Our lake survey group at the university wants one small semi-submersible robotic boat this year, a single prototype. It maps reservoir beds, and ordinary boats bob about too much for clean depth readings. So the hull should run just under the surface, while the satellite fix and the 915 MHz radio link stay alive all the time. It needs to do 1.5 m/s, run for half an hour on a charge, go astern, and turn on the spot near jetties. If the power or the link dies it has to float up by itself, with at least 5% of buoyancy in hand.

It carries our echo sounder, looking straight down: 32 x 24 x 17 mm, with two M3 holes 32 mm apart. Allow 0.1 kg, because a bigger one may follow. The satellite receiver is 38 mm square and 11 mm high. With its antenna off, the boat must go into a crate of 600 x 400 x 250 mm inside, and one student has to lift it off a jetty, so 3.5 kg at most. The electronics need IP68 protection down to 1 m. I'd like students to see water inside before they launch, and to get the battery out for charging at the lakeside with hand tools, without taking the propulsion apart.

The department's prototype workshop will build it. There is one technician and no money for moulds. Aim for about 2,500 dollars in materials and bought parts, not counting the sounder and the receiver.

---

**How big a boat that barely floats can be**

A hull that runs awash must weigh almost what it displaces, so size and mass are one decision. The 3.5 kg limit sets the size. I start with a budget of 2.8 kg.

The electronics need a dry space. A printed box hull, 450 by 100 mm, would need about 1,100 mm of lid gasket on printed faces. A round tube needs a ring of 264 mm at each end, on machined faces, so I take a tube. Stock acrylic of 90 x 4 mm, 235 long, displaces 1.7 l with its end pieces. A 110 mm tube would add 0.84 l and need as much extra ballast, which breaks the mass limit. Aluminium with a 3 mm wall would weigh about 520 g against 300 g, and would hide a leak.

Nose, deck and tail are printed fairings that flood. They need no seals and no moulds. Closed-cell foam fills them high up, and stainless segments lie in the nose's belly, because the propulsion is heavy and sits aft. A steel bar under the battery adds weight low down.

**Going under and steering**

A ballast tank would have to take in the reserve of 0.21 l, which is 40 mm of the tube's bore, plus a pump and another opening. If it stuck full, the boat would stay down. I use two bow planes instead, 84 by 50 mm each. At 1.5 m/s the dynamic pressure is 1,125 Pa, so at a lift coefficient of 0.6 the pair gives 5.7 N against 2.1 N of reserve. At that coefficient they can't hold the boat under below about 0.9 m/s, so it comes up when it stops.

One propeller with a rudder can't turn the boat at rest, and its torque would heel so slender a hull. Two thrusters of opposite hand, 240 mm apart, cancel each other's torque when running ahead and need no rudder. The crate is 400 mm wide; over the ducts the boat measures 332.

**No drive shaft through the dry wall**

Motors inside the tube would need shaft seals that wear. Flooded brushless outrunners need none, and they are cheap hobby parts, as are the waterproof servos on deck. Of the drives, only cables cross the wall.

I allow 12 N of drag at 1.5 m/s, to be tested. That is 6 N per thruster, and each should give 27 N at 0.2 N m and 2,900 rpm. Cruising therefore takes about 0.044 N m of the rated 0.2. Each shaft runs in two acetal sleeves that the water lubricates. Their grooved flanges have 75 mm² of face, so 27 N makes 0.36 MPa. Ahead, the rotor bears on the rear flange; astern, a headed shaft pulls a collar onto the front one.

Duct, motor base, nose cone and propeller are nylon, sintered from powder. Arms, vanes and hollow cones then need no supports, and one set costs no tooling. The propeller runs with 1 mm of gap in the 78 mm duct. In the base, a ferrule on the motor cable bears on a step and takes any pull, and epoxy covers the jacket's end and the splices so that water can't creep between the cores.

The servo shafts stand 76 mm above the tube's axis, so each plane hangs 63 mm below its shaft on a two-legged fork. At most a plane lifts 5 N, 27.5 mm ahead of the shaft, and drags perhaps 1.7 N on the 63 mm arm: 0.14 + 0.11 = 0.25 N m with the plane near level. Swung 30 degrees nose-up, the lift's arm grows to 55 mm, which makes 0.28 N m, but drag then works against it. The servo gives 0.3 steady and 0.73 at stall. That is enough, without much to spare for steady load.

**Holding everything to a plastic tube**

I don't drill the tube. Two split rings with 1 mm rubber liners clamp it, printed in ASA with the layers running round the tube. Two screws a side at about 100 N each give 200 N of hoop pull, and 0.5 x 2π x 200 N is about 630 N of grip, against 54 N of thrust and a flange's 166 N at the relief valve's pressure. The halves stay 3 mm apart, so they also take up the scatter of tube and print. Nothing stops the lugs, so the screws go only one turn past snug.

The struts sit astride the rear ring's lugs. Thrust acts some 60 mm outboard of the lugs' middle and makes 1.6 N m, which the jaw's faces carry; the screws only hold the strut down.

The stock bore varies, so the tube's ends are bored to 84 mm. Turned aluminium flanges enter there on two O-rings each: 3 mm of cord in a 2.4 mm gap is squeezed 20%. Three screwed ears on each ring keep the flanges in. A relief valve opens at 0.3 bar, which is 166 N on the 84 mm bore.

The rear cap is 6 mm aluminium, tapped for six cable penetrators, the main switch and the vent. The front cap is 9 mm acrylic and carries the depth sensor.

**Inside, and the cables outside**

A printed cradle lies in the bore with the 3 Ah, 11.1 V pack low down. The tray above it carries the main board, with two 30 A speed controllers hanging below. The compass stands on a bridge, away from the board's currents. Only the battery has an XT60 plug and only the switch a two-way one.

Slack cable lies in loops astern, so that the rear end can be drawn out. Near propellers slack is a hazard, so each motor lead is tied to its strut, and five leads are tied again just aft of the cap. These ties must be cut before the rear end comes out.

**Building it, and getting at the battery**

The outside goes on first: rings, sounder, struts and thrusters on the open tube, then the deck with its mast, and the servos. The rear end slides in to 150 mm short of home while the six cables are passed through and plugged in. Then come the tail, the battery from the bow, the front end and the nose. The planes, antenna and cable ties go on last.

To charge, the student takes out the vent's plug, swings the planes aside, undoes three screws and pulls off the nose. Two screwdrivers in slots of the front flange, levered against posts on the ring, free the seals. The pack comes out by its tab. Thrusters and deck stay on.

**Against the brief**

- Crate: met. About 530 mm long over the cable loops, 332 wide, 197 high without the antenna.
- Mass: met by calculation, 3.1 kg with cables. It has outgrown my first budget.
- Floats up, 5% in hand: calculated at nearly 7%; to be tested in a pool.
- 1.5 m/s: to be tested; thrust is ample if the drag estimate holds.
- Half an hour: to be tested. 12 N x 1.5 m/s is 18 W; at 40% efficiency that is 45 W, and 33 Wh last 44 minutes. With the 5 V supply's full 15 W on top it is 33, less what the pack can't give, so the real draw must be worked out.
- Astern: met by layout, with blades alike both ways and a thrust face for each direction.
- Turning on the spot: to be tested, and only gently. Here the two torques add, so the controller must hold their sum to 0.08 N m. That leaves 5.4 N each way, or 1.3 N m of turning moment.
- Sounder: met for the present one, which screws under the front ring. For one of 0.1 kg, seven or eight of the 9 g trim plates come out; that trim is to be tested. Looking straight down is calculated only at rest, within 1 degree; the running trim, with the planes pulling at the bow, must be worked out.
- Radio and satellite fix: both aerials stand above the deck; the link is to be tested. So is the fix: the receiver's top stands only 29 mm over the deck, and if waves cut it off, its frame must be taller.
- IP68 at 1 m: to be tested, first by vacuum at the vent.
- Seeing water: met, through the clear tube between the rings, whose floor is bare for 54 mm aft of the cradle; a leak probe backs it up.
- Battery at the lakeside: met with hand tools, but the seals need a new vacuum test after each opening.
- Cost: not costed; a priced parts list must be held against the 2,500 dollars before anything is ordered. Stock tube, hobby drives and printed pieces without tooling serve it.

The weak spot is roll. With a metacentric height of about 6 mm, 10 degrees of heel gives only 3.1 x 9.81 x 0.006 x sin 10° = 0.03 N m. One motor alone at rated torque would heel the boat some 36 degrees, by estimate, since the righting moment grows faster than that at larger angles. The controller must also keep the planes within 4 degrees of each other, and nothing mechanical enforces either rule. Upside down the boat does not right itself; it has to be rolled back with one propeller ahead and one astern. That stays open, since without power it can't: it needs lower ballast and higher foam within 3.5 kg, or the group's consent, which I don't have yet. The controller's limits must work before the first lake trip.

design.py (build123d, millimetres) builds the pieces and their assembly, and ends with product, the parts list, where each made piece names the folder of its shop programs. Part 1 of 4:

FILE: design.py
"""Semi-submersible research boat: a dry acrylic tube under printed fairings, two swinging bow planes and two flooded thrusters."""

import math
from functools import cache
from itertools import combinations

from build123d import *


# Stations (_X) run aft from the nose, _Y to starboard, and heights (_Z) up from the tube's axis.
HULL_LENGTH, HULL_WIDTH = 450, 100
PORT, STARBOARD = -1, 1
SIDES = (PORT, STARBOARD)

# Holes and fits
M3_CLEAR, M3_CORE, M3_HEAD_ROOM = 3.4, 2.5, 6.4
M6_CLEAR, M6_FLATS, M6_HEAD = 6.6, 10, 4
M3_WASHER, M6_WASHER = (3.2, 7, 0.5), (6.4, 12, 1.6)  # bore, diameter, thickness
INSERT_D, INSERT_LENGTH, INSERT_HOLE_DEPTH = 4, 6, 7.5
PILOT_D = 2.3  # for thread-forming screws of 2.9
PRINT_GAP = 0.4
LEAD_IN = 0.5
BLEND_EDGE = 0.6  # pod and mast blend into the deck with an edge of three layers

# Dry tube: stock 90 x 4 cast acrylic, whose bore may stray 0.6 a side
TUBE_OD, TUBE_ID, TUBE_LENGTH, TUBE_X = 90, 82, 235, 174
TUBE_END_X = TUBE_X + TUBE_LENGTH
SEAT_D, SEAT_DEPTH, TUBE_LEAD, TUBE_LEAD_DEPTH = 84, 20, 0.8, 2  # the O-rings' seats are bored 1 a side
SEAT_RUN_OUT = 3  # leads the cradle into the bore

# Sealing flange
LIP, SPIGOT_D, SPIGOT_LENGTH = 8, 83.8, 18
FLANGE_LENGTH = LIP + SPIGOT_LENGTH
FLANGE_BORE, RELIEF_D, LEDGE_BORE, LEDGE = 66, 75, 62, 4.5
SEAL_BORE, SEAL_CORD, GROOVE_D, GROOVE_WIDTH = 79, 3, 79.2, 4.15
GROOVE_STARTS = (11.5, 18.5)
FACE_SEAL_BORE, FACE_SEAL_CORD, FACE_GROOVE_WIDTH, FACE_GROOVE_DEPTH = 70, 2, 2.8, 1.5
FACE_GROOVE_D = FACE_SEAL_BORE + FACE_SEAL_CORD
CAP_SCREW_CIRCLE, CAP_SCREWS, CAP_TAP_DEPTH, CAP_DRILL_DEPTH = 80, 6, 6, 7
RIM_HOLE_AT, RIM_HOLE_ANGLES, RIM_TAP_DEPTH, RIM_DRILL_DEPTH = 4.5, (90, 210, 330), 7, 8.5
TRAY_SCREW_CIRCLE, TRAY_SCREW_ANGLES = 69, (10, 170)
PRY_SLOT, PRY_SLOT_FLOOR, PRY_SLOT_OFFSET = (10, 4), 40, 8  # one in each side of the lip, for a screwdriver's blade of 5.5 x 1

# End caps: clear acrylic in front, aluminium with tapped ports aft
FRONT_CAP, REAR_CAP, CAP_COUNTERBORE_D, CAP_COUNTERBORE = 9, 6, 6, 3
FRONT_FACE_X, REAR_FACE_X = TUBE_X - LIP, TUBE_END_X + LIP
STERN_X = REAR_FACE_X + REAR_CAP
SENSOR_HOLE_D, PORT_CIRCLE = 10.2, 55
LARGE, SMALL = 10, 8  # the fittings' threads, M10 x 1.5 and M8 x 1.25
FITTING_PITCH, FITTING_FLATS, GLAND_FLATS = {LARGE: 1.5, SMALL: 1.25}, {LARGE: 16, SMALL: 13}, {LARGE: 12, SMALL: 10}
FITTING_SEAL, FITTING_GROOVE_DEPTH = {LARGE: (11, 1.5), SMALL: (9, 1)}, {LARGE: 1.15, SMALL: 0.75}
FITTING_HEAD, FITTING_THREAD = 6, 17
# The ports round the vent, by angle from starboard and thread; they are spaced for a flare nut wrench, and the switch has the open underside
PORTS = {"switch": (270, LARGE), "port motor": (215, LARGE), "starboard motor": (325, LARGE),
         "receiver": (16, SMALL), "antenna": (65, SMALL), "servos": (115, SMALL), "sonar": (164, SMALL)}
VENT_KNOB, SWITCH_KNOB = (14, 2, 6), (16, 11, 14)  # diameter, stem, length
PENETRATOR_LENGTH, THICK_CABLE, THIN_CABLE, SERVO_CORE = 16, 5, 4, 1.2

# Nose
NOSE_D, NOSE_WALL, NOSE_CURVE, NOSE_LENGTH = 94, 1.8, 152, 177
NOSE_HANDLES, NOSE_ROOM_HANDLES = ((0, 0), (0, 17), 62), ((3, 0), (17, 22), 72)  # tip, bow and shoulder of the profiles
DRAIN_D, DRAIN_X, AIR_WAY_D = 6, 60, 3

# Ballast: stainless segments on one bolt in the nose's belly, and a flat bar under the battery
WEIGHT_X, WEIGHT_R, WEIGHT_TOP_Z, WEIGHT_BOLT_Z = 96, 40.8, -18, -30
WEIGHT, WEIGHTS, TRIM_PLATE, TRIM_PLATES = 6, 5, 1, 10
WEIGHT_WALL, WEIGHT_BOLT_LENGTH, SADDLE_WIDTH, SADDLE_END_X = 10, 65, 22, 144
KEEL_SIZE = (120, 20, 4)

# Hull rings
RING_OD, RING_WIDTH = 101, 22
RING_GAP = 3  # closing travel, which takes up 1.9 of stray between the diameters of tube and print
LINER, LINER_WIDTH, LINER_SQUEEZE, LINER_ARC = 1, 20, 0.1, 174  # rubber in each half
RING_BORE = TUBE_OD + 2 * (LINER - LINER_SQUEEZE)
FRONT_RING_X, REAR_RING_X = 190, 383
LUG_REACH, LUG_TOP, LUG_BOTTOM, LUG_FILLET, CLAMP_SCREW_Y, CLAMP_SCREW_PITCH = 60, 14, -14, 2, 55, 11
NUT_POCKET_FLATS, NUT_POCKET_DEPTH = 5.7, 7
PRY_POST_X, PRY_POST_TIP, PRY_POST_HEIGHT = 168, 5, 10
EAR_SEAT, EAR_WIDTH, EAR_END, EAR_PLAY = 50, 16, 8, 1
RING_PAD_WIDTH, RING_PAD_Z, DECK_SCREW_Y = 40, 52, 13
UPSTAND, UPSTAND_Z, UPSTAND_SCREW_Z = 5, 58, 52

# Deck and tail fairing: one skin through rows of (station, half width, crown)
DECK_ROWS = [(176, 15, 57), (186, 28, 63), (200, 39, 67), (218, 47, 69), (242, 50, 69), (272, 50, 69), (306, 50, 69), (340, 50, 68),
             (370, 48, 65), (396, 44, 61), (417, 37, 57), (433, 28, 53), (444, 17, 48), (HULL_LENGTH, 6, 43)]
DECK_FULLNESS, DECK_BASE_Z, DECK_Z, DECK_WALL = 3, 10, 64, 2
DECK_EDGE = [(340, 18), (380, 23), (415, 33), (HULL_LENGTH + 5, 37)]  # the lower edge rises toward the stern
DECK_BOW = [(186, 45), (201, 36), (210, 18)]  # and clears the front ring in an arc
DECK_END_X, BULKHEAD = REAR_RING_X - RING_WIDTH / 2, 3
BOSS_D = 9.6
DECK_SCREW_SEAT_Z, TAIL_SCREW_SEAT_Z = 58, 53.5
LEAD_Y, LEAD_Z, LEAD_HOLE_D = 9, 73, 7.2
WIREWAY_Z, WIREWAY_WIDTH = 56, 13
DOUBLER, DOUBLER_XS, TAIL_RIB, TAIL_RIB_RUN = 2, (308, 322), 11, 14
SOCKET_X, SOCKET_Y = 277, 27  # the servos' sockets lie under the guard's side openings, with 16 clear above each for a finger
SPLITTER_SIZE, SPLITTER_COLLAR_D, SPLITTER_Z = (10, 64, 6), 9, DECK_Z - DECK_WALL - DOUBLER
SERVO_PLUG_D, SERVO_PLUG_LENGTH, SERVO_PLUG_GRIP = 6.5, 11, 4

# Closed-cell foam, cut in slices
FOAM, FOAM_GAP = 20, 0.1
DECK_FOAM_X, DECK_FOAMS = 202, ("bow", "end", "deck", "socket", "deck", "notched", "deck", "end")
FOAM_CHANNEL, SPLITTER_NOTCH, MAST_NOTCH = (10, 54), (65, 54), (49, 57.4)  # width and floor: for the servo cable, the splitter and the mast's screws
TAIL_FOAM_X, TAIL_FOAM_Y, TAIL_FOAM_Z = 377, 16.5, 35
NOSE_FOAM_X, NOSE_FOAMS, NOSE_FOAM_Z, FOAM_LEDGE_Y = 73, ("tip", "shoulder", "nose", "nose"), -16, 29

# Servo pod
POD_X, POD_LENGTH, POD_WIDTH, POD_CORNER, POD_HEIGHT, POD_EDGE, POD_WALL = 205, 80, 50, 23, 30, 17, 2
POD_SCREW_PITCH, POD_SCREW_SEAT = 64, 14
POD_BLEND = 4

# Waterproof standard servo: lug holes on 48 x 10, 25-tooth spline of 5.9
SERVO_LENGTH, SERVO_WIDTH, SERVO_DEPTH, SERVO_TOP, SERVO_OFFSET = 40.5, 20, 28, 10, 10
SERVO_SEAT_Y = SERVO_DEPTH + 1
SERVO_LUG_SPAN, SERVO_LUG, SERVO_HOLES = 54.5, 2.5, (48, 10)
SPLINE_D, SPLINE_ROOT_D, SPLINE_TEETH, SPLINE_START, SPLINE_END = 5.9, 5.4, 25, 12.5, 16.5
HORN_REACH, HORN_WIDTH, HORN_ARM, HORN_HUB_D, HORN_FACE, HORN_SCREW_R = 19, 6, 2.5, 9, 21, 15
PIVOT_X, PIVOT_Z = POD_X - SERVO_OFFSET, 76
PLANE_TRAVEL, PLANE_DIFFERENCE = 30, 4  # degrees: each way from level, and the most that the mixer allows between the two planes

# Drum, fork and plane, measured from the servo's shaft and the hull's middle plane
DRUM_D, DRUM_Y, DRUM_WIDTH, DRUM_WEB, DRUM_CHIN = 46, 45, 19, 8, 11
ARCH_WIDTH, ARCH_RISE, HUB_DROP = 24, 8, 7
DRUM_HOLE_D, DRUM_HOLE_DEPTH, DRUM_HOLE_ANGLE = 4, 4, 12
FRONT_LEG = [(-17, 58.5, -4), (-19, 60, -22), (-25, 65, -41), (-34, 72, -60)]
REAR_LEG = [(17, 58.5, -4), (17, 60, -22), (13, 65, -41), (5, 72, -60)]
LEG_SECTION = (9, 8)
PLANE_LEAD_X, PLANE_Z, PLANE_Y = -40, -63, 79
PLANE_CHORD, PLANE_SPAN, PLANE_THICKNESS, PLANE_TRAILING_EDGE = 50, 84, 6, 1
ROOT_WIDTH, ROOT_HEIGHT = 14, 14
TONGUE_START, TONGUE_LENGTH, TONGUE_DEPTH, TONGUE_THICKNESS, TONGUE_SCREWS = 4, 28, 11, 5.4, (11, 25)

# Receiver, its frame, mast and antenna
RECEIVER_X, RECEIVER_Z, RECEIVER_SIZE, RECEIVER_HEIGHT = 278, 82, 38, 11
GUARD = [(-23, 20), (-5, 42), (9, 42), (28, 25)]  # corners of one side, from the receiver's middle
GUARD_BAR, GUARD_DEPTH, POST_D, POST_PITCH, SHELF, SHELF_PLATE = 4, 6, 8, 22, 30, 2.4
MAST_FOOT, MAST_HEAD, MAST_LEG = (316, 20), (344, 8), (11, 7)
MAST_TOP_Z, MAST_BAR, MAST_TONGUE_WIDTH, MAST_SCREW_X, MAST_SCREW_Y = 120, 9, 16, 319, 19
MAST_BLEND = [(BLEND_EDGE, 18, 13), (4, 15, 10), (8, 14, 9), (14, 11, 6)]  # height, length and width of a leg's flared foot
ANTENNA_X, ANTENNA_LENGTH, ANTENNA_D, ANTENNA_TIP_D = 327, 235, 13, 6
ANTENNA_COLLAR, KNUCKLE_SEAM, KNUCKLE_PIN_AT, KNUCKLE_PIN_D, SEAM = 10, 22, 29, 3, 0.5
SMA_D, SMA_PITCH, SMA_HOLE_D, SMA_PANEL, SMA_FLATS, SMA_THREAD, SMA_NUT, SMA_DROP = 6.35, 0.706, 6.5, 3, 8, 11, 2, 12  # SMA, 1/4-36
TIE_X, TIE_TAIL = 351, 42

# Sonar
SONAR_X, SONAR_LENGTH, SONAR_WIDTH, SONAR_HEIGHT, SONAR_EAR, SONAR_SCREW_Y = 195, 32, 24, 17, 3, 16
AXIS_Z = RING_PAD_Z + SONAR_HEIGHT  # height of the tube's axis over the floor

# Thruster, measured aft from the duct's mouth
THRUSTER_X, THRUSTER_Y, THRUSTER_Z = 399, 120, -13
DUCT_OD, DUCT_ID, DUCT_LENGTH, DUCT_EXIT_OD, DUCT_EXIT_ID, DUCT_THROAT = 92, 78, 48, 84, 80, 12
PAD_FACE, PAD_SIZE, PAD_AT, PAD_HOLES = 50, 30, 22, 19  # thruster pad: four M3 on 19 x 19
BODY_D, BODY_WALL, CONE_TIP, TAIL_CONE_START, TAIL_CONE_TIP = 40, 2.4, -41, 36, 70
ARMS, ARM_THICKNESS, ARM_TIP_WIDTH, ARM_TIP_R, ARM_TIP_START, ARM_TIP_DEPTH, DUCT_SCREW_SEAT = 4, 4.5, 9, 41.5, 3, 8.5, 44
BASE_START, BASE_END, BASE_WEB, BASE_PILOT_D, BASE_PILOT = -4, 8, 4, 35, 1.5
CONE_SCREW_R, CONE_SCREW_SEAT, CONE_BOSS_D, MOTOR_LEAD_R = 13.5, -8, 7.6, 12.5
WEB_END = BASE_START + BASE_WEB
ENTRY_D, ENTRY_BORE, ENTRY_THROAT_D, ENTRY_START, ENTRY_STEP = 9.8, 7.5, 5.5, -14, -12  # the motor cable's socket in the base
FERRULE_D, FERRULE_LENGTH, FERRULE_BITE = 7, 4, 0.3  # crimped on the cable's jacket
WELL_D, WELL_DAM, WELL_RIM, RESIN_LEVEL = 34, 2, 7, 6.5
JACKET_END, SPLICE_LEVEL, WINDING_WIRE = 1.5, 4, 0.8  # the resin stands 5 over the jacket's end
POCKET_D, FLOOD_SLOT, FLOOD_SLOT_AT, WEB_HOLE_D, JOURNAL_HOLE_D = 16, (14, 4), -20, 6, 3  # water's way to the bearings
STATOR_D, STATOR_BORE, STATOR_START, STATOR_STACK, STATOR_ARMS, COIL_OVERHANG = 28, 12, 11, 12, 9, 2
BEARING_TUBE_END, BEARING_SHOULDER_D = 25, 15
SLEEVE_OD, SLEEVE_BORE, SLEEVE_LENGTH, SLEEVE_FLANGE_D, SLEEVE_FLANGE, SLEEVE_PRESS = 8, 5, 6, 12, 1.5, 0.08
THRUST_GROOVES, THRUST_GROOVE_D, THRUST_GROOVE_DEPTH = 3, 2, 0.5
END_PLAY, GLUE_GAP, WATER_WAY_D = 0.15, 0.15, 7
ROTOR_D, ROTOR_RING, ROTOR_START, ROTOR_PLATE, AIR_GAP, MAGNETS = 35, 1.3, 9, 5, 0.5, 12
ROTOR_FLOOR = BEARING_TUBE_END + SLEEVE_FLANGE + END_PLAY
ROTOR_END = ROTOR_FLOOR + ROTOR_PLATE
COLLAR_D, COLLAR_LENGTH = 12, 6
COLLAR_START = BASE_START - SLEEVE_FLANGE - END_PLAY - COLLAR_LENGTH
SHAFT_START, JOURNAL_D, SHAFT_SEAT_D = COLLAR_START - 1, 4.88, 5.02
SHAFT_LENGTH, SHAFT_HEAD_D, SHAFT_HEAD = ROTOR_END - SHAFT_START, 6, 2  # the head takes the pull astern
PROPELLER_D, PROPELLER_PITCH, BLADES, BLADE_AT, HUB_WALL, PROPELLER_SCREW_R = 76, 75, 3, 24, 3.5, 10
BLADE_ROWS, BLADE_EDGE = [(14, 22, 3.2), (27, 33, 2.6), (39, 32, 1.8)], 0.9  # radius, chord, thickness
STRUT_ROOT, STRUT_PLATE, STRUT_INNER_Y, STRUT_FACE_Y = 7, 7, 50.5, THRUSTER_Y - PAD_FACE
STRUT_CHEEK, STRUT_FIT = 7, 0.3  # the strut slides on astride the ring's lugs

# Ties that keep the leads' slack out of the propellers
TIE_WIDTH, TIE_BAND, TIE_HEAD, TIE_SLOT = 2.5, 1.1, (4.5, 4), (3.2, 2)
TIE_PLAY, TIE_BITE = 0.1, 0.2  # off the strut's faces; into the leads' jackets
TIE_RUN = 11  # from a tie to the lead's next corner
CHEEK_WIDTH, CHEEK_HEIGHT = STRUT_FACE_Y - STRUT_INNER_Y, LUG_TOP + STRUT_ROOT - LUG_BOTTOM
STRUT_TIE_X, STRUT_TIE_Y, STRUT_TIE_Z = REAR_RING_X - (RING_WIDTH + STRUT_FIT + STRUT_CHEEK) / 2, STRUT_INNER_Y + CHEEK_WIDTH / 2, LUG_BOTTOM + CHEEK_HEIGHT / 2
LOOP_TIE_X = STERN_X + PENETRATOR_LENGTH + 14
# Before its loop, a lead is tied to one that stands stiff out of a penetrator: that port, and the angle from starboard at which it lies against it
TIED = {"port motor": ("port motor", 180), "sonar": ("port motor", 240), "starboard motor": ("starboard motor", 0), "antenna": ("sonar", 180), "receiver": ("sonar", 120)}

# Inside the tube
TRAY_X, TRAY_END_X, TRAY_WIDTH, TRAY_Z, TRAY_PLATE, TRAY_EAR = 194, TUBE_END_X - SPIGOT_LENGTH, 76, -10.5, 2.4, 5
TRAY_TOP_Z, TRAY_RIB, TRAY_RIB_HEIGHT = TRAY_Z + TRAY_PLATE, 2, 7
HATCH_X, HATCH_Y, HATCH_SIZE = 322, 19, (9, 20)
BATTERY_SIZE, BATTERY_PLAY, BATTERY_GAP = (120, 43, 22), 0.4, 1
BATTERY_X, BATTERY_Z = TUBE_X + SPIGOT_LENGTH + BATTERY_GAP, TRAY_Z - BATTERY_GAP - BATTERY_SIZE[2]  # its front end and its underside
BATTERY_STRIP_SIZE, BATTERY_STRIP_XS = (12, BATTERY_SIZE[1], 1.5), (202, 306)  # foam fills the gaps to the tray and to the front flange
BATTERY_PAD_SIZE, BATTERY_PAD_SQUEEZE = (4, 30, 15), 1  # presses the pack forward
CRADLE_STOP_X = BATTERY_X + BATTERY_SIZE[0] + BATTERY_PAD_SIZE[0] - BATTERY_PAD_SQUEEZE
CRADLE_WALL, CRADLE_FLOOR, CRADLE_STOP, CRADLE_LUG, CRADLE_SCREW_Y = 1.4, 1.3, 2, 8, 26.5
KEEL_Z = BATTERY_Z - CRADLE_FLOOR - KEEL_SIZE[2] / 2
CRADLE_END_X = CRADLE_STOP_X + CRADLE_STOP
CRADLE_SCREW_XS = (220, CRADLE_END_X - CRADLE_LUG / 2)
BOARD_X, BOARD_SIZE, BOARD_THICKNESS, BOARD_HOLES, BOARD_HOLE_D, BOARD_CORNER, BOARD_STAND = 254, (100, 60), 1.6, (91, 51), 3.2, 3, 6
BOARD_Z = TRAY_TOP_Z + BOARD_STAND
CONTROLLER_X, CONTROLLER_Y, CONTROLLER_SIZE, MOTOR_PLUG_SIZE = 344.5, 19, (30, 17, 7), (19, 16, 13)
RADIO_X, RADIO_SIZE, COAX_PLUG_D, COAX_PLUG_LENGTH = 355, (30, 16, 8), 4.2, 9
COMPASS_X, COMPASS_Z, COMPASS_SIZE = 254, 30, (27, 20, 4)
BRIDGE_LENGTH, BRIDGE_WALL, BRIDGE_TENON, BRIDGE_KNEE_Z, BRIDGE_TOP_Y = 12, 2, 8, 15, 25
PROBE_SIZE, PROBE_Z = (1.6, 10, 20), -39.5
# Plugs on the board, from its middle: XT60 for the battery, lying at the front edge; XT30 for the controllers; JST PH for signals (x, y, ways)
BATTERY_PLUG_Y, BATTERY_PLUG_SIZE, BATTERY_PLUG_OVERHANG, BATTERY_PITCH = 11, (25, 15.5, 8.2), 11, 7.2
BATTERY_PIN_X, BATTERY_PIN_HOLE_D = -33.6, 2.7
POWER_PLUGS = {"port controller": (41, 1), "starboard controller": (41, 14)}
POWER_PLUG_SIZE, POWER_PITCH, POWER_PIN_HOLE_D, SIGNAL_PITCH, SIGNAL_PLUG_HEIGHT = (5.2, 10.2, 15), 5, 1.8, 2, 8
SIGNAL_PLUGS = {"switch": (-11, 26, 2),
                "port throttle": (9, -26, 3), "starboard throttle": (13, 26, 3), "thermistor": (-35, 26, 3), "leak": (-12, -26, 3),
                "receiver": (35, 26, 4), "sonar": (35, -26, 4), "radio": (23.5, 26, 4), "compass": (-22, 26, 4), "depth": (-35, -26, 4),
                "servos": (21.5, -26, 6)}
PLUG_NAMES = {2: "Two-way plug", 3: "Three-way plug", 4: "Four-way plug", 6: "Six-way plug"}

AFT, FORE, UP, DOWN = (1, 0, 0), (-1, 0, 0), (0, 0, 1), (0, 0, -1)
STANDING = (Align.CENTER, Align.CENTER, Align.MIN)
HANGING = (Align.CENTER, Align.CENTER, Align.MAX)


def polar(radius, angle):
    return radius * math.cos(math.radians(angle)), radius * math.sin(math.radians(angle))


def hole(at, way, d, depth):
    """A flat-bottomed hole in the piece that is being built."""
    with Locations(Plane(at, z_dir=way)):
        Cylinder(d / 2, depth, align=STANDING, mode=Mode.SUBTRACT)


def boss(at, way, d, height):
    """A round boss on the piece that is being built."""
    with Locations(Plane(at, z_dir=way)):
        Cylinder(d / 2, height, align=STANDING)


def block(xs, ys, zs, mode=Mode.ADD):
    """A box between the given limits."""
    with Locations((sum(xs) / 2, sum(ys) / 2, sum(zs) / 2)):
        Box(abs(xs[1] - xs[0]), abs(ys[1] - ys[0]), abs(zs[1] - zs[0]), mode=mode)


def outline(plane, *corners, radius=0):
    """A sketch through the corners, which may be rounded."""
    with BuildSketch(plane) as sketch:
        with BuildLine():
            Polyline(*corners, close=True)
        make_face()
        if radius:
            fillet(sketch.vertices(), radius)
    return sketch.sketch


def half_section(*corners):
    """The section of a round piece about Z, from corners (radius, height)."""
    return outline(Plane.XZ, *corners)


# ---------------------------------------------------------------- dry hull

def make_tube():
    end = [(TUBE_OD / 2, 0), (SEAT_D / 2 + TUBE_LEAD, 0), (SEAT_D / 2, TUBE_LEAD_DEPTH), (SEAT_D / 2, SEAT_DEPTH), (TUBE_ID / 2, SEAT_DEPTH + SEAT_RUN_OUT)]
    with BuildPart() as tube:
        revolve(half_section(*end, *[(r, TUBE_LENGTH - z) for r, z in reversed(end)]), Axis.Z)
    return tube.part


def make_flange():
    """The cap lies on z = 0, and the spigot enters the tube along +Z."""
    rim, spigot, bore, ledge = TUBE_OD / 2, SPIGOT_D / 2, FLANGE_BORE / 2, LEDGE_BORE / 2
    with BuildPart() as flange:
        revolve(half_section((bore + LEAD_IN, 0), (rim - LEAD_IN, 0), (rim, LEAD_IN), (rim, LIP), (spigot, LIP), (spigot, FLANGE_LENGTH - 2 * LEAD_IN),
                             (spigot - LEAD_IN, FLANGE_LENGTH), (ledge + LEAD_IN, FLANGE_LENGTH), (ledge, FLANGE_LENGTH - LEAD_IN),
                             (ledge, FLANGE_LENGTH - LEDGE), (RELIEF_D / 2, FLANGE_LENGTH - LEDGE), (RELIEF_D / 2, LIP), (bore, LIP), (bore, LEAD_IN)), Axis.Z)
        with BuildSketch(*[Plane.XY.offset(start) for start in GROOVE_STARTS]):  # radial O-rings 79 x 3
            Circle(rim)
            Circle(GROOVE_D / 2, mode=Mode.SUBTRACT)
        extrude(amount=GROOVE_WIDTH, mode=Mode.SUBTRACT)
        with BuildSketch():  # face O-ring 70 x 2
            Circle((FACE_GROOVE_D + FACE_GROOVE_WIDTH) / 2)
            Circle((FACE_GROOVE_D - FACE_GROOVE_WIDTH) / 2, mode=Mode.SUBTRACT)
        extrude(amount=FACE_GROOVE_DEPTH, mode=Mode.SUBTRACT)
        with PolarLocations(CAP_SCREW_CIRCLE / 2, CAP_SCREWS):
            Cylinder(3 / 2, CAP_TAP_DEPTH, align=STANDING, mode=Mode.SUBTRACT)
            Cylinder(M3_CORE / 2, CAP_DRILL_DEPTH, align=STANDING, mode=Mode.SUBTRACT)
        for angle in TRAY_SCREW_ANGLES:
            hole((*polar(TRAY_SCREW_CIRCLE / 2, angle), FLANGE_LENGTH), DOWN, 3, LEDGE)
        for angle in RIM_HOLE_ANGLES:  # for the screws of the rings' ears
            for d, depth in ((3, RIM_TAP_DEPTH), (M3_CORE, RIM_DRILL_DEPTH)):
                hole((*polar(rim, angle), RIM_HOLE_AT), (*polar(-1, angle), 0), d, depth)
        for side in SIDES:  # pry slots, walled all round, so that no blade touches acrylic or a seal
            with BuildSketch(Plane((side * PRY_SLOT_FLOOR, PRY_SLOT_OFFSET, RIM_HOLE_AT), x_dir=(0, 1, 0), z_dir=(side, 0, 0))):
                SlotOverall(*PRY_SLOT)
            extrude(amount=rim - PRY_SLOT_FLOOR, mode=Mode.SUBTRACT)
    return flange.part


def make_front_cap():
    with BuildPart() as cap:
        with BuildSketch():
            Circle(TUBE_OD / 2)
            Circle(SENSOR_HOLE_D / 2, mode=Mode.SUBTRACT)
            with PolarLocations(CAP_SCREW_CIRCLE / 2, CAP_SCREWS):
                Circle(M3_CLEAR / 2, mode=Mode.SUBTRACT)
        extrude(amount=FRONT_CAP)
    return cap.part


CAP_HOLES = [polar(CAP_SCREW_CIRCLE / 2, k * 360 / CAP_SCREWS) for k in range(CAP_SCREWS)]
PORT_AT = {"vent": (0, 0), **{use: polar(PORT_CIRCLE / 2, angle) for use, (angle, _) in PORTS.items()}}
PORT_THREAD = {"vent": LARGE, **{use: d for use, (_, d) in PORTS.items()}}


def make_rear_cap():
    """X is to starboard and Y up. The screws' heads are sunk, so that a wrench passes over them."""
    with BuildPart() as cap:
        Cylinder(TUBE_OD / 2, REAR_CAP, align=STANDING)
        chamfer(cap.edges().group_by(Axis.Z)[-1], LEAD_IN)
        for use, at in PORT_AT.items():
            hole((*at, 0), UP, PORT_THREAD[use], REAR_CAP)
        with Locations((0, 0, REAR_CAP)):
            with PolarLocations(CAP_SCREW_CIRCLE / 2, CAP_SCREWS):
                CounterBoreHole(M3_CLEAR / 2, CAP_COUNTERBORE_D / 2, CAP_COUNTERBORE)
    return cap.part


# ---------------------------------------------------------------- nose

def nose_curve(hollow):
    """The profile of the nose's skin, or of the room in it, which ends in a point so that it prints without support."""
    radius = NOSE_D / 2 - hollow * NOSE_WALL
    tip, bow, shoulder_x = NOSE_ROOM_HANDLES if hollow else NOSE_HANDLES
    return Edge.make_bezier(tip, bow, (shoulder_x, radius), (NOSE_CURVE, radius))


@cache
def nose_body(hollow):
    curve, end = nose_curve(hollow), NOSE_LENGTH + hollow
    with BuildPart() as body:
        with BuildSketch():
            with BuildLine():
                add(curve)
                Polyline(curve @ 1, (end, (curve @ 1).Y), (end, 0), curve @ 0)
            make_face()
        revolve(axis=Axis.X)
    return body.part


def make_nose():
    head_x, rim, washer_r = WEIGHT_X - WEIGHT_WALL, NOSE_D / 2, (M6_WASHER[1] + PRINT_GAP) / 2
    with BuildPart() as saddle:  # the weights lie on it against a wall, and their bolt's head is captive in a slot
        extrude(outline(Plane.XZ, (WEIGHT_X, 2 - WEIGHT_R), (SADDLE_END_X, 2 - WEIGHT_R), (SADDLE_END_X + 9, -rim), (WEIGHT_X, -rim)), SADDLE_WIDTH / 2, both=True)
        hole((0, 0, 0), AFT, 2 * WEIGHT_R, NOSE_LENGTH)
        extrude(outline(Plane.XZ, (WEIGHT_X, WEIGHT_TOP_Z - 2), (WEIGHT_X, -rim), (head_x - 30, -rim), (head_x - 5, WEIGHT_TOP_Z - 2)), SADDLE_WIDTH / 2, both=True)
        block((0, head_x), (-M6_FLATS / 2 - 0.15, M6_FLATS / 2 + 0.15), (WEIGHT_BOLT_Z - washer_r, 0), Mode.SUBTRACT)
        block((head_x - M6_WASHER[2] - PRINT_GAP, head_x), (-washer_r, washer_r), (WEIGHT_BOLT_Z - washer_r, 0), Mode.SUBTRACT)
        block((head_x, WEIGHT_X), (-M6_CLEAR / 2, M6_CLEAR / 2), (WEIGHT_BOLT_Z, 0), Mode.SUBTRACT)
        hole((head_x, 0, WEIGHT_BOLT_Z), AFT, M6_CLEAR, WEIGHT_WALL)
    with BuildPart() as room:
        add(nose_body(True))
        add(saddle.part, mode=Mode.SUBTRACT)
        for side in SIDES:  # ledges for the foam
            corners = [(DRAIN_X - 20, FOAM_LEDGE_Y), (NOSE_CURVE - 11, FOAM_LEDGE_Y), (NOSE_CURVE + 7, rim), (DRAIN_X - 20, rim)]
            extrude(outline(Plane.XY.offset(NOSE_FOAM_Z), *[(x, side * y) for x, y in corners]), NOSE_WALL, dir=DOWN, mode=Mode.SUBTRACT)
    with BuildPart() as nose:
        add(nose_body(False))
        add(room.part, mode=Mode.SUBTRACT)
        for angle in RIM_HOLE_ANGLES:  # under the front ring's ears
            hole((FRONT_FACE_X + RIM_HOLE_AT, 0, 0), (0, *polar(-1, angle)), M3_CLEAR, NOSE_D)
        for side in SIDES:  # the nose floods and drains here
            hole((DRAIN_X, 0, 0), (0, side, -1.5), DRAIN_D, NOSE_D)
        for way, d in ((UP, AIR_WAY_D), (DOWN, DRAIN_D)):  # air vent at its highest point and drain at its lowest
            hole((FRONT_FACE_X - FRONT_CAP - DRAIN_D / 2, 0, 0), way, d, NOSE_D)
    return nose.part


def weight_segment(thickness):
    """About the nose's axis, with Y up."""
    with BuildPart() as segment:
        with BuildSketch() as shape:
            Circle(WEIGHT_R)
            with Locations((0, WEIGHT_TOP_Z)):
                Rectangle(NOSE_D, NOSE_D, align=(Align.CENTER, Align.MIN), mode=Mode.SUBTRACT)
            fillet(shape.vertices().group_by(Axis.Y)[-1], 1.5)
            with Locations((0, WEIGHT_BOLT_Z)):
                Circle(M6_CLEAR / 2, mode=Mode.SUBTRACT)
        extrude(amount=thickness)
    return segment.part


def make_trim_weight():
    return weight_segment(WEIGHT)


def make_trim_plate():
    return weight_segment(TRIM_PLATE)


def stations(first, slices, kind):
    """Where the foam slices of one kind begin."""
    return [first + k * FOAM for k, other in enumerate(slices) if other == kind]


def nose_slice(kind):
    """It lies on the ledges and fills the nose above them, so that the buoyancy is high and the ballast low."""
    room = nose_curve(True).intersect(Plane.YZ.offset(stations(NOSE_FOAM_X, NOSE_FOAMS, kind)[0])).vertices()[0].Y
    with BuildPart() as foam:
        with BuildSketch():
            Circle(round(room - FOAM_GAP, 1))
            with Locations((0, round(room))):  # lets the air out of the nose's tip
                Circle(AIR_WAY_D, mode=Mode.SUBTRACT)
            with Locations((0, NOSE_FOAM_Z)):
                Rectangle(NOSE_D, NOSE_D, align=(Align.CENTER, Align.MAX), mode=Mode.SUBTRACT)
                if kind == "nose":  # leaves the depth sensor in open water
                    SlotCenterToCenter(-2 * NOSE_FOAM_Z, FITTING_FLATS[LARGE] + 4, rotation=90, mode=Mode.SUBTRACT)
        extrude(amount=FOAM)
    return foam.part


def make_tip_foam():
    return nose_slice("tip")


def make_shoulder_foam():
    return nose_slice("shoulder")


def make_nose_foam():
    return nose_slice("nose")


# ---------------------------------------------------------------- hull rings

def ring_half(lug_z, pad_z, pad_length):
    """Half a clamp about X, on the side of lug_z, with a flat pad. The halves never meet: all that the screws pull goes through the liners into the tube."""
    with BuildPart() as half:
        with BuildSketch(Plane.YZ) as section:
            Circle(RING_OD / 2)
            with Locations((0, math.copysign(RING_OD / 2, lug_z))):
                Rectangle(2 * RING_OD, RING_OD, mode=Mode.INTERSECT)
            with Locations((0, lug_z / 2)):
                RectangleRounded(2 * LUG_REACH, abs(lug_z), 1)
            Rectangle(2 * RING_OD, RING_GAP, mode=Mode.SUBTRACT)
            fillet([corner for corner in section.vertices() if abs(corner.X) < RING_OD / 2], LUG_FILLET)
        extrude(amount=RING_WIDTH / 2, both=True)
        if pad_z:
            block((-RING_WIDTH / 2, pad_length - RING_WIDTH / 2), (-RING_PAD_WIDTH / 2, RING_PAD_WIDTH / 2), (pad_z / 2, pad_z))
        hole((-RING_WIDTH, 0, 0), AFT, RING_BORE, 2 * RING_WIDTH)
        with Locations((0, 0, lug_z)):
            with GridLocations(CLAMP_SCREW_PITCH, 2 * CLAMP_SCREW_Y, 2, 2):
                Cylinder(M3_CLEAR / 2, 4 * LUG_TOP, mode=Mode.SUBTRACT)
        if lug_z < 0:
            with BuildSketch(Plane.XY.offset(lug_z)):
                with GridLocations(CLAMP_SCREW_PITCH, 2 * CLAMP_SCREW_Y, 2, 2):
                    RegularPolygon(NUT_POCKET_FLATS / 2, 6, major_radius=False)
            extrude(amount=NUT_POCKET_DEPTH, mode=Mode.SUBTRACT)
    return half.part


def make_ring_liner():
    """It lines the half on +Z."""
    with BuildPart() as liner:
        with BuildSketch(Plane.XY.rotated((90 - LINER_ARC / 2, 0, 0))):
            with Locations((0, (RING_BORE - LINER) / 2)):
                Rectangle(LINER_WIDTH, LINER)
        revolve(axis=Axis.X, revolution_arc=LINER_ARC)
    return liner.part


def ring_ear(screw_x, bore, angle):
    """One of the three tabs that are screwed to each flange's rim, so that pressure in the tube cannot push the flange out. It stands clear of the tube."""
    way, clear = math.copysign(1, screw_x), max(bore, RING_BORE) / 2
    start, foot, end = way * RING_WIDTH / 2, screw_x - way * (LIP - RIM_HOLE_AT), screw_x + way * EAR_END
    with BuildPart() as ear:
        with BuildSketch(Plane((0, *polar(EAR_SEAT, angle)), x_dir=AFT, z_dir=(0, *polar(1, angle)))):
            with Locations(((start + end) / 2, 0)):
                Rectangle(abs(end - start), EAR_WIDTH)
            with Locations((screw_x, 0)):
                SlotOverall(M3_CLEAR + 2 * EAR_PLAY, M3_CLEAR, mode=Mode.SUBTRACT)
        extrude(amount=TUBE_OD / 2 - EAR_SEAT - 1)
        revolve(outline(Plane.XY, (0, 0), (0, clear), (foot, clear), (foot + way, bore / 2), (end - 4 * way * LEAD_IN, bore / 2), (end, bore / 2 + LEAD_IN), (end, 0)), Axis.X, mode=Mode.SUBTRACT)
    return ear.part


def front_ear(angle):
    return ring_ear(FRONT_FACE_X + RIM_HOLE_AT - FRONT_RING_X, NOSE_D + 0.2, -angle)


def rear_ear(angle):
    return ring_ear(REAR_FACE_X - RIM_HOLE_AT - REAR_RING_X, TUBE_OD, angle)


def make_front_ring_top():
    with BuildPart() as ring:
        add(ring_half(LUG_TOP, RING_PAD_Z, RING_WIDTH))
        for angle in RIM_HOLE_ANGLES[1:]:
            add(front_ear(angle))
        for side in SIDES:
            hole((0, side * DECK_SCREW_Y, RING_PAD_Z), DOWN, INSERT_D, RING_PAD_Z)
    return ring.part


def make_front_ring_bottom():
    post_x = PRY_POST_X - FRONT_RING_X
    with BuildPart() as ring:
        add(ring_half(LUG_BOTTOM, -RING_PAD_Z, RING_WIDTH))
        add(front_ear(RIM_HOLE_ANGLES[0]))
        for side in SIDES:
            hole((0, side * SONAR_SCREW_Y, -RING_PAD_Z), UP, PILOT_D, 7.5)
            corners = [(0, NOSE_D / 2 + 2), (-RING_WIDTH / 2, NOSE_D / 2 + 2), (post_x, LUG_REACH - PRY_POST_TIP), (post_x, LUG_REACH), (0, LUG_REACH)]
            with BuildSketch(Plane.XY.offset(-PRY_SLOT_OFFSET)):  # a post beside each pry slot of the flange is the lever's fulcrum
                add(outline(Plane.XY, *[(x, side * y) for x, y in corners], radius=2))
                split(bisect_by=Plane.YZ.offset(-RING_WIDTH / 2), keep=Keep.BOTTOM)
            extrude(amount=PRY_POST_HEIGHT / 2, both=True)
    return ring.part


def strut_tenons(lug_z):
    for side in SIDES:  # the lugs of the half that is being built run on under the struts
        block((-RING_WIDTH / 2, RING_WIDTH / 2), (side * (LUG_REACH - 2), side * STRUT_FACE_Y), (math.copysign(RING_GAP / 2, lug_z), lug_z))


def make_rear_ring_top():
    with BuildPart() as ring:
        add(ring_half(LUG_TOP, UPSTAND_Z, UPSTAND))
        add(rear_ear(RIM_HOLE_ANGLES[0]))
        strut_tenons(LUG_TOP)
        for side in SIDES:
            hole((-RING_WIDTH / 2, side * DECK_SCREW_Y, UPSTAND_SCREW_Z), AFT, M3_CLEAR, UPSTAND)
        block((-RING_WIDTH, 0), (-WIREWAY_WIDTH / 2, WIREWAY_WIDTH / 2), (UPSTAND_SCREW_Z, UPSTAND_Z), Mode.SUBTRACT)
    return ring.part


def make_rear_ring_bottom():
    with BuildPart() as ring:
        add(ring_half(LUG_BOTTOM, 0, 0))
        for angle in RIM_HOLE_ANGLES[1:]:
            add(rear_ear(angle))
        strut_tenons(LUG_BOTTOM)
    return ring.part


# ---------------------------------------------------------------- deck and tail, about the nose's tip

def deck_section(plane, half_width, crown, base):
    """An arch between an ellipse and a rectangle, on a flat base."""
    shoulder = [(half_width * c ** (2 / DECK_FULLNESS), base + (crown - base) * s ** (2 / DECK_FULLNESS)) for c, s in (polar(1, a) for a in (8, 24, 45, 66, 82))]
    points = [(half_width, base), *shoulder, (0, crown), *[(-y, z) for y, z in reversed(shoulder)], (-half_width, base)]
    with BuildSketch(plane) as section:
        with BuildLine():
            add(Edge.make_spline([Vector(p) for p in points], parameters=list(range(len(points)))))
            Line(points[-1], points[0])
        make_face()
    return section.sketch


def deck_room_rows():
    rows = []
    for before, (x, half_width, crown), after in zip(DECK_ROWS, DECK_ROWS[1:], DECK_ROWS[2:]):
        wide, high = (DECK_WALL * math.hypot(1, (after[k] - before[k]) / (after[0] - before[0])) for k in (1, 2))
        rows.append((x, half_width - wide, crown - high))
    return rows


@cache
def deck_body(wall):
    """The skin of deck and tail with the pod's plinth, or with a wall the room under it."""
    rows = deck_room_rows() if wall else DECK_ROWS
    with BuildPart() as body:
        loft([deck_section(Plane.YZ.offset(x), half_width, crown, DECK_BASE_Z) for x, half_width, crown in rows])
        with BuildSketch(Plane.XY.offset(TUBE_OD / 3)):
            with Locations((POD_X, 0)):
                RectangleRounded(POD_LENGTH - 2 * wall, POD_WIDTH - 2 * wall, POD_CORNER - wall)
        extrude(amount=TUBE_OD)
        split(bisect_by=Plane.XY.offset(DECK_Z - wall), keep=Keep.BOTTOM)
    return body.part


@cache
def under_deck():
    """What lies below the fairings' edge: the sheer line, and room for nose, rings and tube."""
    with BuildPart() as below:
        with BuildSketch(Plane.XZ):
            with BuildLine():
                Spline(*DECK_EDGE, tangents=((1, 0), (8, 1)))
                Polyline(DECK_EDGE[-1], (DECK_EDGE[-1][0], 0), (NOSE_CURVE, 0), (NOSE_CURVE, DECK_BOW[0][1]), DECK_BOW[0])
                ThreePointArc(*DECK_BOW)
                Line(DECK_BOW[-1], DECK_EDGE[0])
            make_face()
        extrude(amount=HULL_WIDTH, both=True)
        boss((NOSE_CURVE, 0, 0), AFT, RING_OD + 2 * PRINT_GAP, FRONT_RING_X + RING_WIDTH / 2 + PRINT_GAP - NOSE_CURVE)
        boss((DECK_END_X, 0, 0), AFT, RING_OD + 2 * PRINT_GAP, RING_WIDTH + PRINT_GAP)
        boss((NOSE_CURVE, 0, 0), AFT, TUBE_OD + 2 * PRINT_GAP, STERN_X + 4 - NOSE_CURVE)
    return below.part


def make_deck():
    roof = DECK_Z - DECK_WALL
    with BuildPart() as room:
        add(deck_body(DECK_WALL))
        split(bisect_by=Plane.YZ.offset(DECK_END_X - BULKHEAD), keep=Keep.BOTTOM)
    with BuildPart() as deck:
        add(deck_body(0))
        split(bisect_by=Plane.YZ.offset(DECK_END_X), keep=Keep.BOTTOM)
        add(room.part, mode=Mode.SUBTRACT)
        add(under_deck(), mode=Mode.SUBTRACT)
        block(DOUBLER_XS, (-MAST_FOOT[1] - 4, MAST_FOOT[1] + 4), (roof - DOUBLER, roof + 1))
        block(DOUBLER_XS, (-LEAD_Y - 3, LEAD_Y + 3), (roof - DOUBLER, roof), Mode.SUBTRACT)
        with Locations((SOCKET_X, 0, SPLITTER_Z)):  # a flat seat for the splitter
            Box(SPLITTER_SIZE[0], 2 * SOCKET_Y - SPLITTER_COLLAR_D - 2, DOUBLER + 1, align=STANDING)
        for side in SIDES:
            front = (FRONT_RING_X, side * DECK_SCREW_Y)  # screws into the front ring
            boss((*front, RING_PAD_Z), UP, BOSS_D + 1, roof + 1 - RING_PAD_Z)
            hole((*front, DECK_SCREW_SEAT_Z), UP, M3_HEAD_ROOM, 10)
            hole((*front, DECK_SCREW_SEAT_Z), DOWN, M3_CLEAR, 10)
            rear = (DECK_END_X, side * DECK_SCREW_Y, UPSTAND_SCREW_Z)  # inserts for the rear ring's screws
            boss(rear, FORE, BOSS_D, 10)
            hole(rear, FORE, INSERT_D, INSERT_HOLE_DEPTH + 1)
            pod = (POD_X + side * POD_SCREW_PITCH / 2, 0)
            boss((*pod, roof + 1), DOWN, BOSS_D, 8)
            hole((*pod, DECK_Z), DOWN, INSERT_D, INSERT_HOLE_DEPTH)
            hole((RECEIVER_X + side * POST_PITCH / 2, 0, DECK_Z), DOWN, M3_CLEAR, DECK_WALL)
            hole((MAST_SCREW_X, side * MAST_SCREW_Y, DECK_Z), DOWN, M3_CLEAR, DECK_WALL + DOUBLER)
            hole((SOCKET_X, side * SOCKET_Y, DECK_Z), DOWN, SPLITTER_COLLAR_D + PRINT_GAP, DECK_Z - SPLITTER_Z)  # the servos' sockets stand in these
        with BuildSketch(Plane.YZ.offset(DECK_END_X)):
            with Locations((0, WIREWAY_Z + 1)):
                SlotOverall(WIREWAY_WIDTH, 7)
        extrude(amount=-BULKHEAD, mode=Mode.SUBTRACT)
    return deck.part


def make_tail():
    screw_x = REAR_FACE_X - RIM_HOLE_AT
    foot = (screw_x - EAR_END, screw_x + EAR_END)
    with BuildPart() as room:
        add(deck_body(DECK_WALL))
        extrude(outline(Plane.XZ, (foot[0] - TAIL_RIB_RUN, DECK_Z), (foot[0], EAR_SEAT), (foot[1], EAR_SEAT), (foot[1] + TAIL_RIB_RUN, DECK_Z)),
                TAIL_RIB / 2, both=True, mode=Mode.SUBTRACT)  # a rib that stands on the rear ring's upper ear
    with BuildPart() as tail:
        add(deck_body(0))
        split(bisect_by=Plane.YZ.offset(DECK_END_X + PRINT_GAP / 2), keep=Keep.TOP)
        add(room.part, mode=Mode.SUBTRACT)
        add(under_deck(), mode=Mode.SUBTRACT)
        hole((screw_x, 0, TAIL_SCREW_SEAT_Z), UP, M3_HEAD_ROOM, 20)
        hole((screw_x, 0, TAIL_SCREW_SEAT_Z), DOWN, M3_CLEAR, 10)
    return tail.part


def deck_slice(x, edge_z, bore, *notches):
    """A slice that sits on tube or ring and fills the deck's room up to its roof, where it is as narrow as at station x."""
    rows = deck_room_rows()
    a, b = next(pair for pair in zip(rows, rows[1:]) if pair[1][0] >= x)
    half_width, crown = (a[k] + (b[k] - a[k]) * (x - a[0]) / (b[0] - a[0]) - FOAM_GAP for k in (1, 2))
    with BuildPart() as foam:
        extrude(deck_section(Plane.XY, half_width, crown, DECK_BASE_Z), FOAM, dir=UP)
        block((-HULL_WIDTH, HULL_WIDTH), (edge_z, DECK_Z - DECK_WALL), (0, FOAM), Mode.INTERSECT)
        hole((0, 0, 0), UP, bore + FOAM_GAP, FOAM)
        for width, floor in notches:
            block((-width / 2, width / 2), (floor, DECK_Z), (0, FOAM), Mode.SUBTRACT)
    return foam.part


FOAM_EDGE_Z, END_FOAM_XS = DECK_EDGE[0][1] + 2, stations(DECK_FOAM_X, DECK_FOAMS, "end")


def make_bow_foam():
    return deck_slice(DECK_FOAM_X, DECK_BOW[1][1], TUBE_OD)


def make_end_foam():
    return deck_slice(END_FOAM_XS[0], FOAM_EDGE_Z, TUBE_OD, FOAM_CHANNEL)


def make_deck_foam():
    return deck_slice(END_FOAM_XS[1], FOAM_EDGE_Z, TUBE_OD, FOAM_CHANNEL)


def make_socket_foam():
    return deck_slice(END_FOAM_XS[1], FOAM_EDGE_Z, TUBE_OD, SPLITTER_NOTCH)


def make_notched_foam():
    return deck_slice(END_FOAM_XS[1], FOAM_EDGE_Z, TUBE_OD, FOAM_CHANNEL, MAST_NOTCH)


def make_tail_foam():
    """One of a pair on the rear ring."""
    with BuildPart() as foam:
        add(deck_slice(TAIL_FOAM_X + FOAM, TAIL_FOAM_Z, RING_OD))
        split(bisect_by=Plane.YZ.offset(TAIL_FOAM_Y), keep=Keep.TOP)
    return foam.part


# ---------------------------------------------------------------- pod, forks and planes

def pod_body(wall):
    with BuildPart() as body:
        with BuildSketch():
            RectangleRounded(POD_LENGTH - 2 * wall, POD_WIDTH - 2 * wall, POD_CORNER - wall)
        extrude(amount=POD_HEIGHT - wall)
        fillet(body.edges().group_by(Axis.Z)[-1], POD_EDGE - wall)
    return body.part


def pod_blend():
    """The cove in which the pod's back runs into the deck."""
    with BuildPart() as blend:
        for spread, height in ((POD_BLEND + 0.1, BLEND_EDGE), (0, 2 * POD_BLEND)):
            with BuildSketch():
                RectangleRounded(POD_LENGTH + 2 * spread, POD_WIDTH + 2 * spread, POD_CORNER + spread)
            extrude(amount=height)
        fillet(blend.faces().filter_by(Axis.Z).sort_by(Axis.Z)[1].inner_wires()[0].edges(), POD_BLEND)
        split(bisect_by=Plane.YZ.offset(SERVO_HOLES[0] / 2), keep=Keep.TOP)
    return blend.part

def make_pod():
    servo_z, wall_y, window = PIVOT_Z - DECK_Z, POD_WIDTH / 2, SERVO_LENGTH / 2 + PRINT_GAP
    with BuildPart() as room:
        add(pod_body(POD_WALL))
        for end in SIDES:
            hole((end * POD_SCREW_PITCH / 2, 0, 0), UP, BOSS_D, POD_HEIGHT)
            for side in SIDES:  # blocks for the servo screws
                block((end * window, end * POD_LENGTH), (side * (SERVO_SEAT_Y - 13), side * wall_y), (0, POD_HEIGHT), Mode.SUBTRACT)
    with BuildPart() as pod:
        add(pod_body(0))
        add(pod_blend())
        add(room.part, mode=Mode.SUBTRACT)
        for end in SIDES:
            for side in SIDES:  # raised seats under the lugs, which keep the servos' bases apart
                block((end * window, end * SERVO_LUG_SPAN / 2), (side * (wall_y - 6), side * SERVO_SEAT_Y), (0, servo_z + SERVO_WIDTH / 2 - 1))
                for up in SIDES:
                    hole((end * SERVO_HOLES[0] / 2, side * SERVO_SEAT_Y, servo_z + up * SERVO_HOLES[1] / 2), (0, -side, 0), PILOT_D, 9)
            hole((end * POD_SCREW_PITCH / 2, 0, POD_SCREW_SEAT), UP, M3_HEAD_ROOM, POD_HEIGHT)
            hole((end * POD_SCREW_PITCH / 2, 0, POD_SCREW_SEAT), DOWN, M3_CLEAR, POD_HEIGHT)
            hole((end * POD_SCREW_PITCH / 2, 0, POD_HEIGHT), DOWN, M3_HEAD_ROOM + 2, 6.4)  # blunts the rim
        block((-window, window), (-POD_WIDTH, POD_WIDTH), (0, servo_z + SERVO_WIDTH / 2 + PRINT_GAP), Mode.SUBTRACT)
        for side in SIDES:
            block((-window, window), (side * (wall_y - 4), side * wall_y), (servo_z, POD_HEIGHT), Mode.SUBTRACT)  # blunts the window's edge
            hole((window, side * LEAD_Y, LEAD_Z - DECK_Z), AFT, LEAD_HOLE_D, POD_LENGTH)  # passes the servo's plug
    return pod.part


def across(y):
    """The plane at y with X aft and Z up as its axes; it faces port."""
    return Plane.XZ.offset(-y)


def make_starboard_fork():
    """Drum, two legs and the plane's root in one, about the servo's shaft in the hull's middle plane."""
    outer_y, horn_y = DRUM_Y + DRUM_WIDTH, SERVO_SEAT_Y + HORN_FACE
    with BuildPart() as fork:
        with BuildSketch(across(outer_y)):
            Circle(DRUM_D / 2)
            with Locations((0, -DRUM_CHIN)):
                Rectangle(DRUM_D, DRUM_D, align=(Align.CENTER, Align.MAX), mode=Mode.SUBTRACT)
            with Locations((0, -HUB_DROP)):
                RectangleRounded(ARCH_WIDTH, DRUM_D, 5, align=(Align.CENTER, Align.MAX), mode=Mode.SUBTRACT)
        extrude(amount=DRUM_WIDTH)
        with BuildSketch(across(outer_y)):  # the arch opens the way to the horn's screw
            with Locations((0, ARCH_RISE - DRUM_D / 2)):
                SlotOverall(DRUM_D, ARCH_WIDTH - 1, rotation=90)
        extrude(amount=DRUM_WIDTH - DRUM_WEB, mode=Mode.SUBTRACT)
        for leg in (FRONT_LEG, REAR_LEG):
            for point in leg:
                with BuildSketch(Plane(point)):
                    RectangleRounded(*LEG_SECTION, 2)
            loft()
        with BuildSketch(across(PLANE_Y)):
            with Locations((PLANE_LEAD_X + PLANE_CHORD / 2, PLANE_Z)):
                RectangleRounded(PLANE_CHORD + 2, ROOT_HEIGHT, 4)
        extrude(amount=ROOT_WIDTH)
        with BuildSketch(across(horn_y)):  # the cross horn lies in these slots and turns the drum
            with Locations((0, -DRUM_D / 2)):
                Rectangle(HORN_WIDTH + 0.2, DRUM_D + 1, align=(Align.CENTER, Align.MIN))
            Rectangle(DRUM_D + 1, HORN_WIDTH + 0.2)
            Circle(HORN_HUB_D / 2 + PRINT_GAP)
        extrude(amount=horn_y - DRUM_Y, mode=Mode.SUBTRACT)
        hole((0, horn_y, 0), (0, 1, 0), M3_HEAD_ROOM, DRUM_WIDTH)
        for angle in (0, 90, 180):
            x, z = polar(HORN_SCREW_R, angle)
            hole((x, horn_y, z), (0, 1, 0), PILOT_D, DRUM_WIDTH)
        x, z = polar(DRUM_D / 2, DRUM_HOLE_ANGLE)
        hole((x, DRUM_Y + DRUM_WIDTH / 2, z), (-x, 0, -z), DRUM_HOLE_D, DRUM_HOLE_DEPTH)  # in the rim, aft
        tongue_x = PLANE_LEAD_X + TONGUE_START
        block((tongue_x - 0.1, tongue_x + TONGUE_LENGTH + 0.1), (PLANE_Y - TONGUE_DEPTH - PRINT_GAP, PLANE_Y),
              (PLANE_Z - TONGUE_THICKNESS / 2 - 0.1, PLANE_Z + TONGUE_THICKNESS / 2 + 0.1), Mode.SUBTRACT)
        for along in TONGUE_SCREWS:
            at = (PLANE_LEAD_X + along, PLANE_Y - TONGUE_DEPTH / 2, PLANE_Z)
            hole(at, UP, PILOT_D, ROOT_HEIGHT / 2)
            hole(at, DOWN, M3_CLEAR, ROOT_HEIGHT)
    return fork.part


def make_port_fork():
    with BuildPart() as fork:
        mirror(make_starboard_fork(), Plane.XZ)
    return fork.part


def make_plane():
    """A symmetric four-digit foil along +Y, from the leading edge of its root."""
    def half_thickness(t):
        foil = 5 * (0.2969 * t ** 0.5 - 0.126 * t - 0.3516 * t ** 2 + 0.2843 * t ** 3 - 0.1036 * t ** 4)
        return (PLANE_THICKNESS - 0.3 * PLANE_TRAILING_EDGE) * foil + PLANE_TRAILING_EDGE / 2 * t
    back = [(t * PLANE_CHORD, half_thickness(t)) for t in (0.02, 0.07, 0.16, 0.3, 0.5, 0.75, 1)]
    with BuildPart() as plane:
        with BuildSketch(Plane.XZ):
            with BuildLine():
                Spline(*reversed(back), (0, 0), *[(x, -z) for x, z in back])
                Line(back[-1], (PLANE_CHORD, -back[-1][1]))
            make_face()
        extrude(amount=PLANE_SPAN, dir=(0, 1, 0))
        with BuildSketch() as plan:
            with Locations((-1, -1)):
                Rectangle(PLANE_CHORD + 1.1, PLANE_SPAN + 1.1, align=Align.MIN)
            fillet(plan.vertices().group_by(Axis.Y)[-1].sort_by(Axis.X)[-1], 6)
        extrude(amount=PLANE_THICKNESS, both=True, mode=Mode.INTERSECT)
        with BuildSketch():
            with Locations((TONGUE_START, -TONGUE_DEPTH)):
                RectangleRounded(TONGUE_LENGTH, TONGUE_DEPTH + 2, 1, align=Align.MIN)
            with Locations(*[(along, -TONGUE_DEPTH / 2) for along in TONGUE_SCREWS]):
                Circle(PILOT_D / 2, mode=Mode.SUBTRACT)
        extrude(amount=TONGUE_THICKNESS / 2, both=True)
    return plane.part


# ---------------------------------------------------------------- receiver frame and mast

def make_receiver_frame():
    """Its top is z = 0, under the receiver's middle."""
    with BuildPart() as frame:
        with BuildSketch():
            Polygon(*[(x, -y) for x, y in GUARD], *reversed(GUARD), align=None)
            offset(amount=-GUARD_BAR, kind=Kind.INTERSECTION, mode=Mode.SUBTRACT)
            with Locations((GUARD[0][0], 0)):
                Rectangle(GUARD[-1][0] - GUARD[0][0], POST_D + 2, align=(Align.MIN, Align.CENTER))
        extrude(amount=-GUARD_DEPTH)
        with BuildSketch():
            RectangleRounded(SHELF + 2, SHELF, 4)
        extrude(amount=-SHELF_PLATE)
        for side in SIDES:
            boss((side * POST_PITCH / 2, 0, 0), DOWN, POST_D, RECEIVER_Z - DECK_Z)
            hole((side * POST_PITCH / 2, 0, DECK_Z - RECEIVER_Z), UP, PILOT_D, 9)
    return frame.part


def mast_leg(side):
    """The plane square to a leg at its foot, in the mast's coordinates, and the leg's length."""
    foot = Vector(MAST_FOOT[0] - ANTENNA_X, side * MAST_FOOT[1], 0)
    run = Vector(MAST_HEAD[0] - ANTENNA_X, side * MAST_HEAD[1], MAST_TOP_Z - MAST_BAR / 2 - DECK_Z) - foot
    return Plane(foot, x_dir=Vector(0, 1, 0).cross(run), z_dir=run), run.length


def make_mast():
    """It stands on z = 0, under the antenna."""
    top, head_x = MAST_TOP_Z - DECK_Z, MAST_HEAD[0] - ANTENNA_X
    with BuildPart() as tongue:
        with BuildSketch(Plane.XY.offset(top)):
            Circle(MAST_TONGUE_WIDTH / 2)
            Rectangle(head_x, MAST_TONGUE_WIDTH, align=(Align.MIN, Align.CENTER))
        extrude(amount=-7)
        fillet(tongue.edges().group_by(Axis.Z)[-1], 2)
    with BuildPart() as mast:
        with Locations((head_x, 0, top)):
            Box(MAST_LEG[0] + 3, 2 * MAST_HEAD[1] + MAST_LEG[1] + 3, MAST_BAR, align=HANGING)
        fillet(mast.edges(), 3.5)
        add(tongue.part)
        for side in SIDES:
            plane, length = mast_leg(side)
            with BuildSketch(plane.offset(-5)):
                RectangleRounded(*MAST_LEG, 2)
            extrude(amount=length + 5)
            for height, long, wide in MAST_BLEND:
                with BuildSketch(Plane(plane.origin + plane.z_dir * (height / plane.z_dir.Z))):
                    RectangleRounded(long, wide, wide / 3)
            extrude(loft().faces().sort_by(Axis.Z)[0], BLEND_EDGE, dir=DOWN)
            hole((MAST_SCREW_X - ANTENNA_X, side * MAST_SCREW_Y, 0), UP, PILOT_D, 10)
        split(bisect_by=Plane.XY, keep=Keep.TOP)
        hole((0, 0, top), DOWN, SMA_HOLE_D, MAST_BAR)
        with BuildSketch(Plane.XY.offset(top - SMA_PANEL)):  # keeps the socket's hexagon from turning
            RegularPolygon(SMA_FLATS / 2 + 0.15, 6, major_radius=False)
        extrude(amount=-MAST_BAR, mode=Mode.SUBTRACT)
    return mast.part
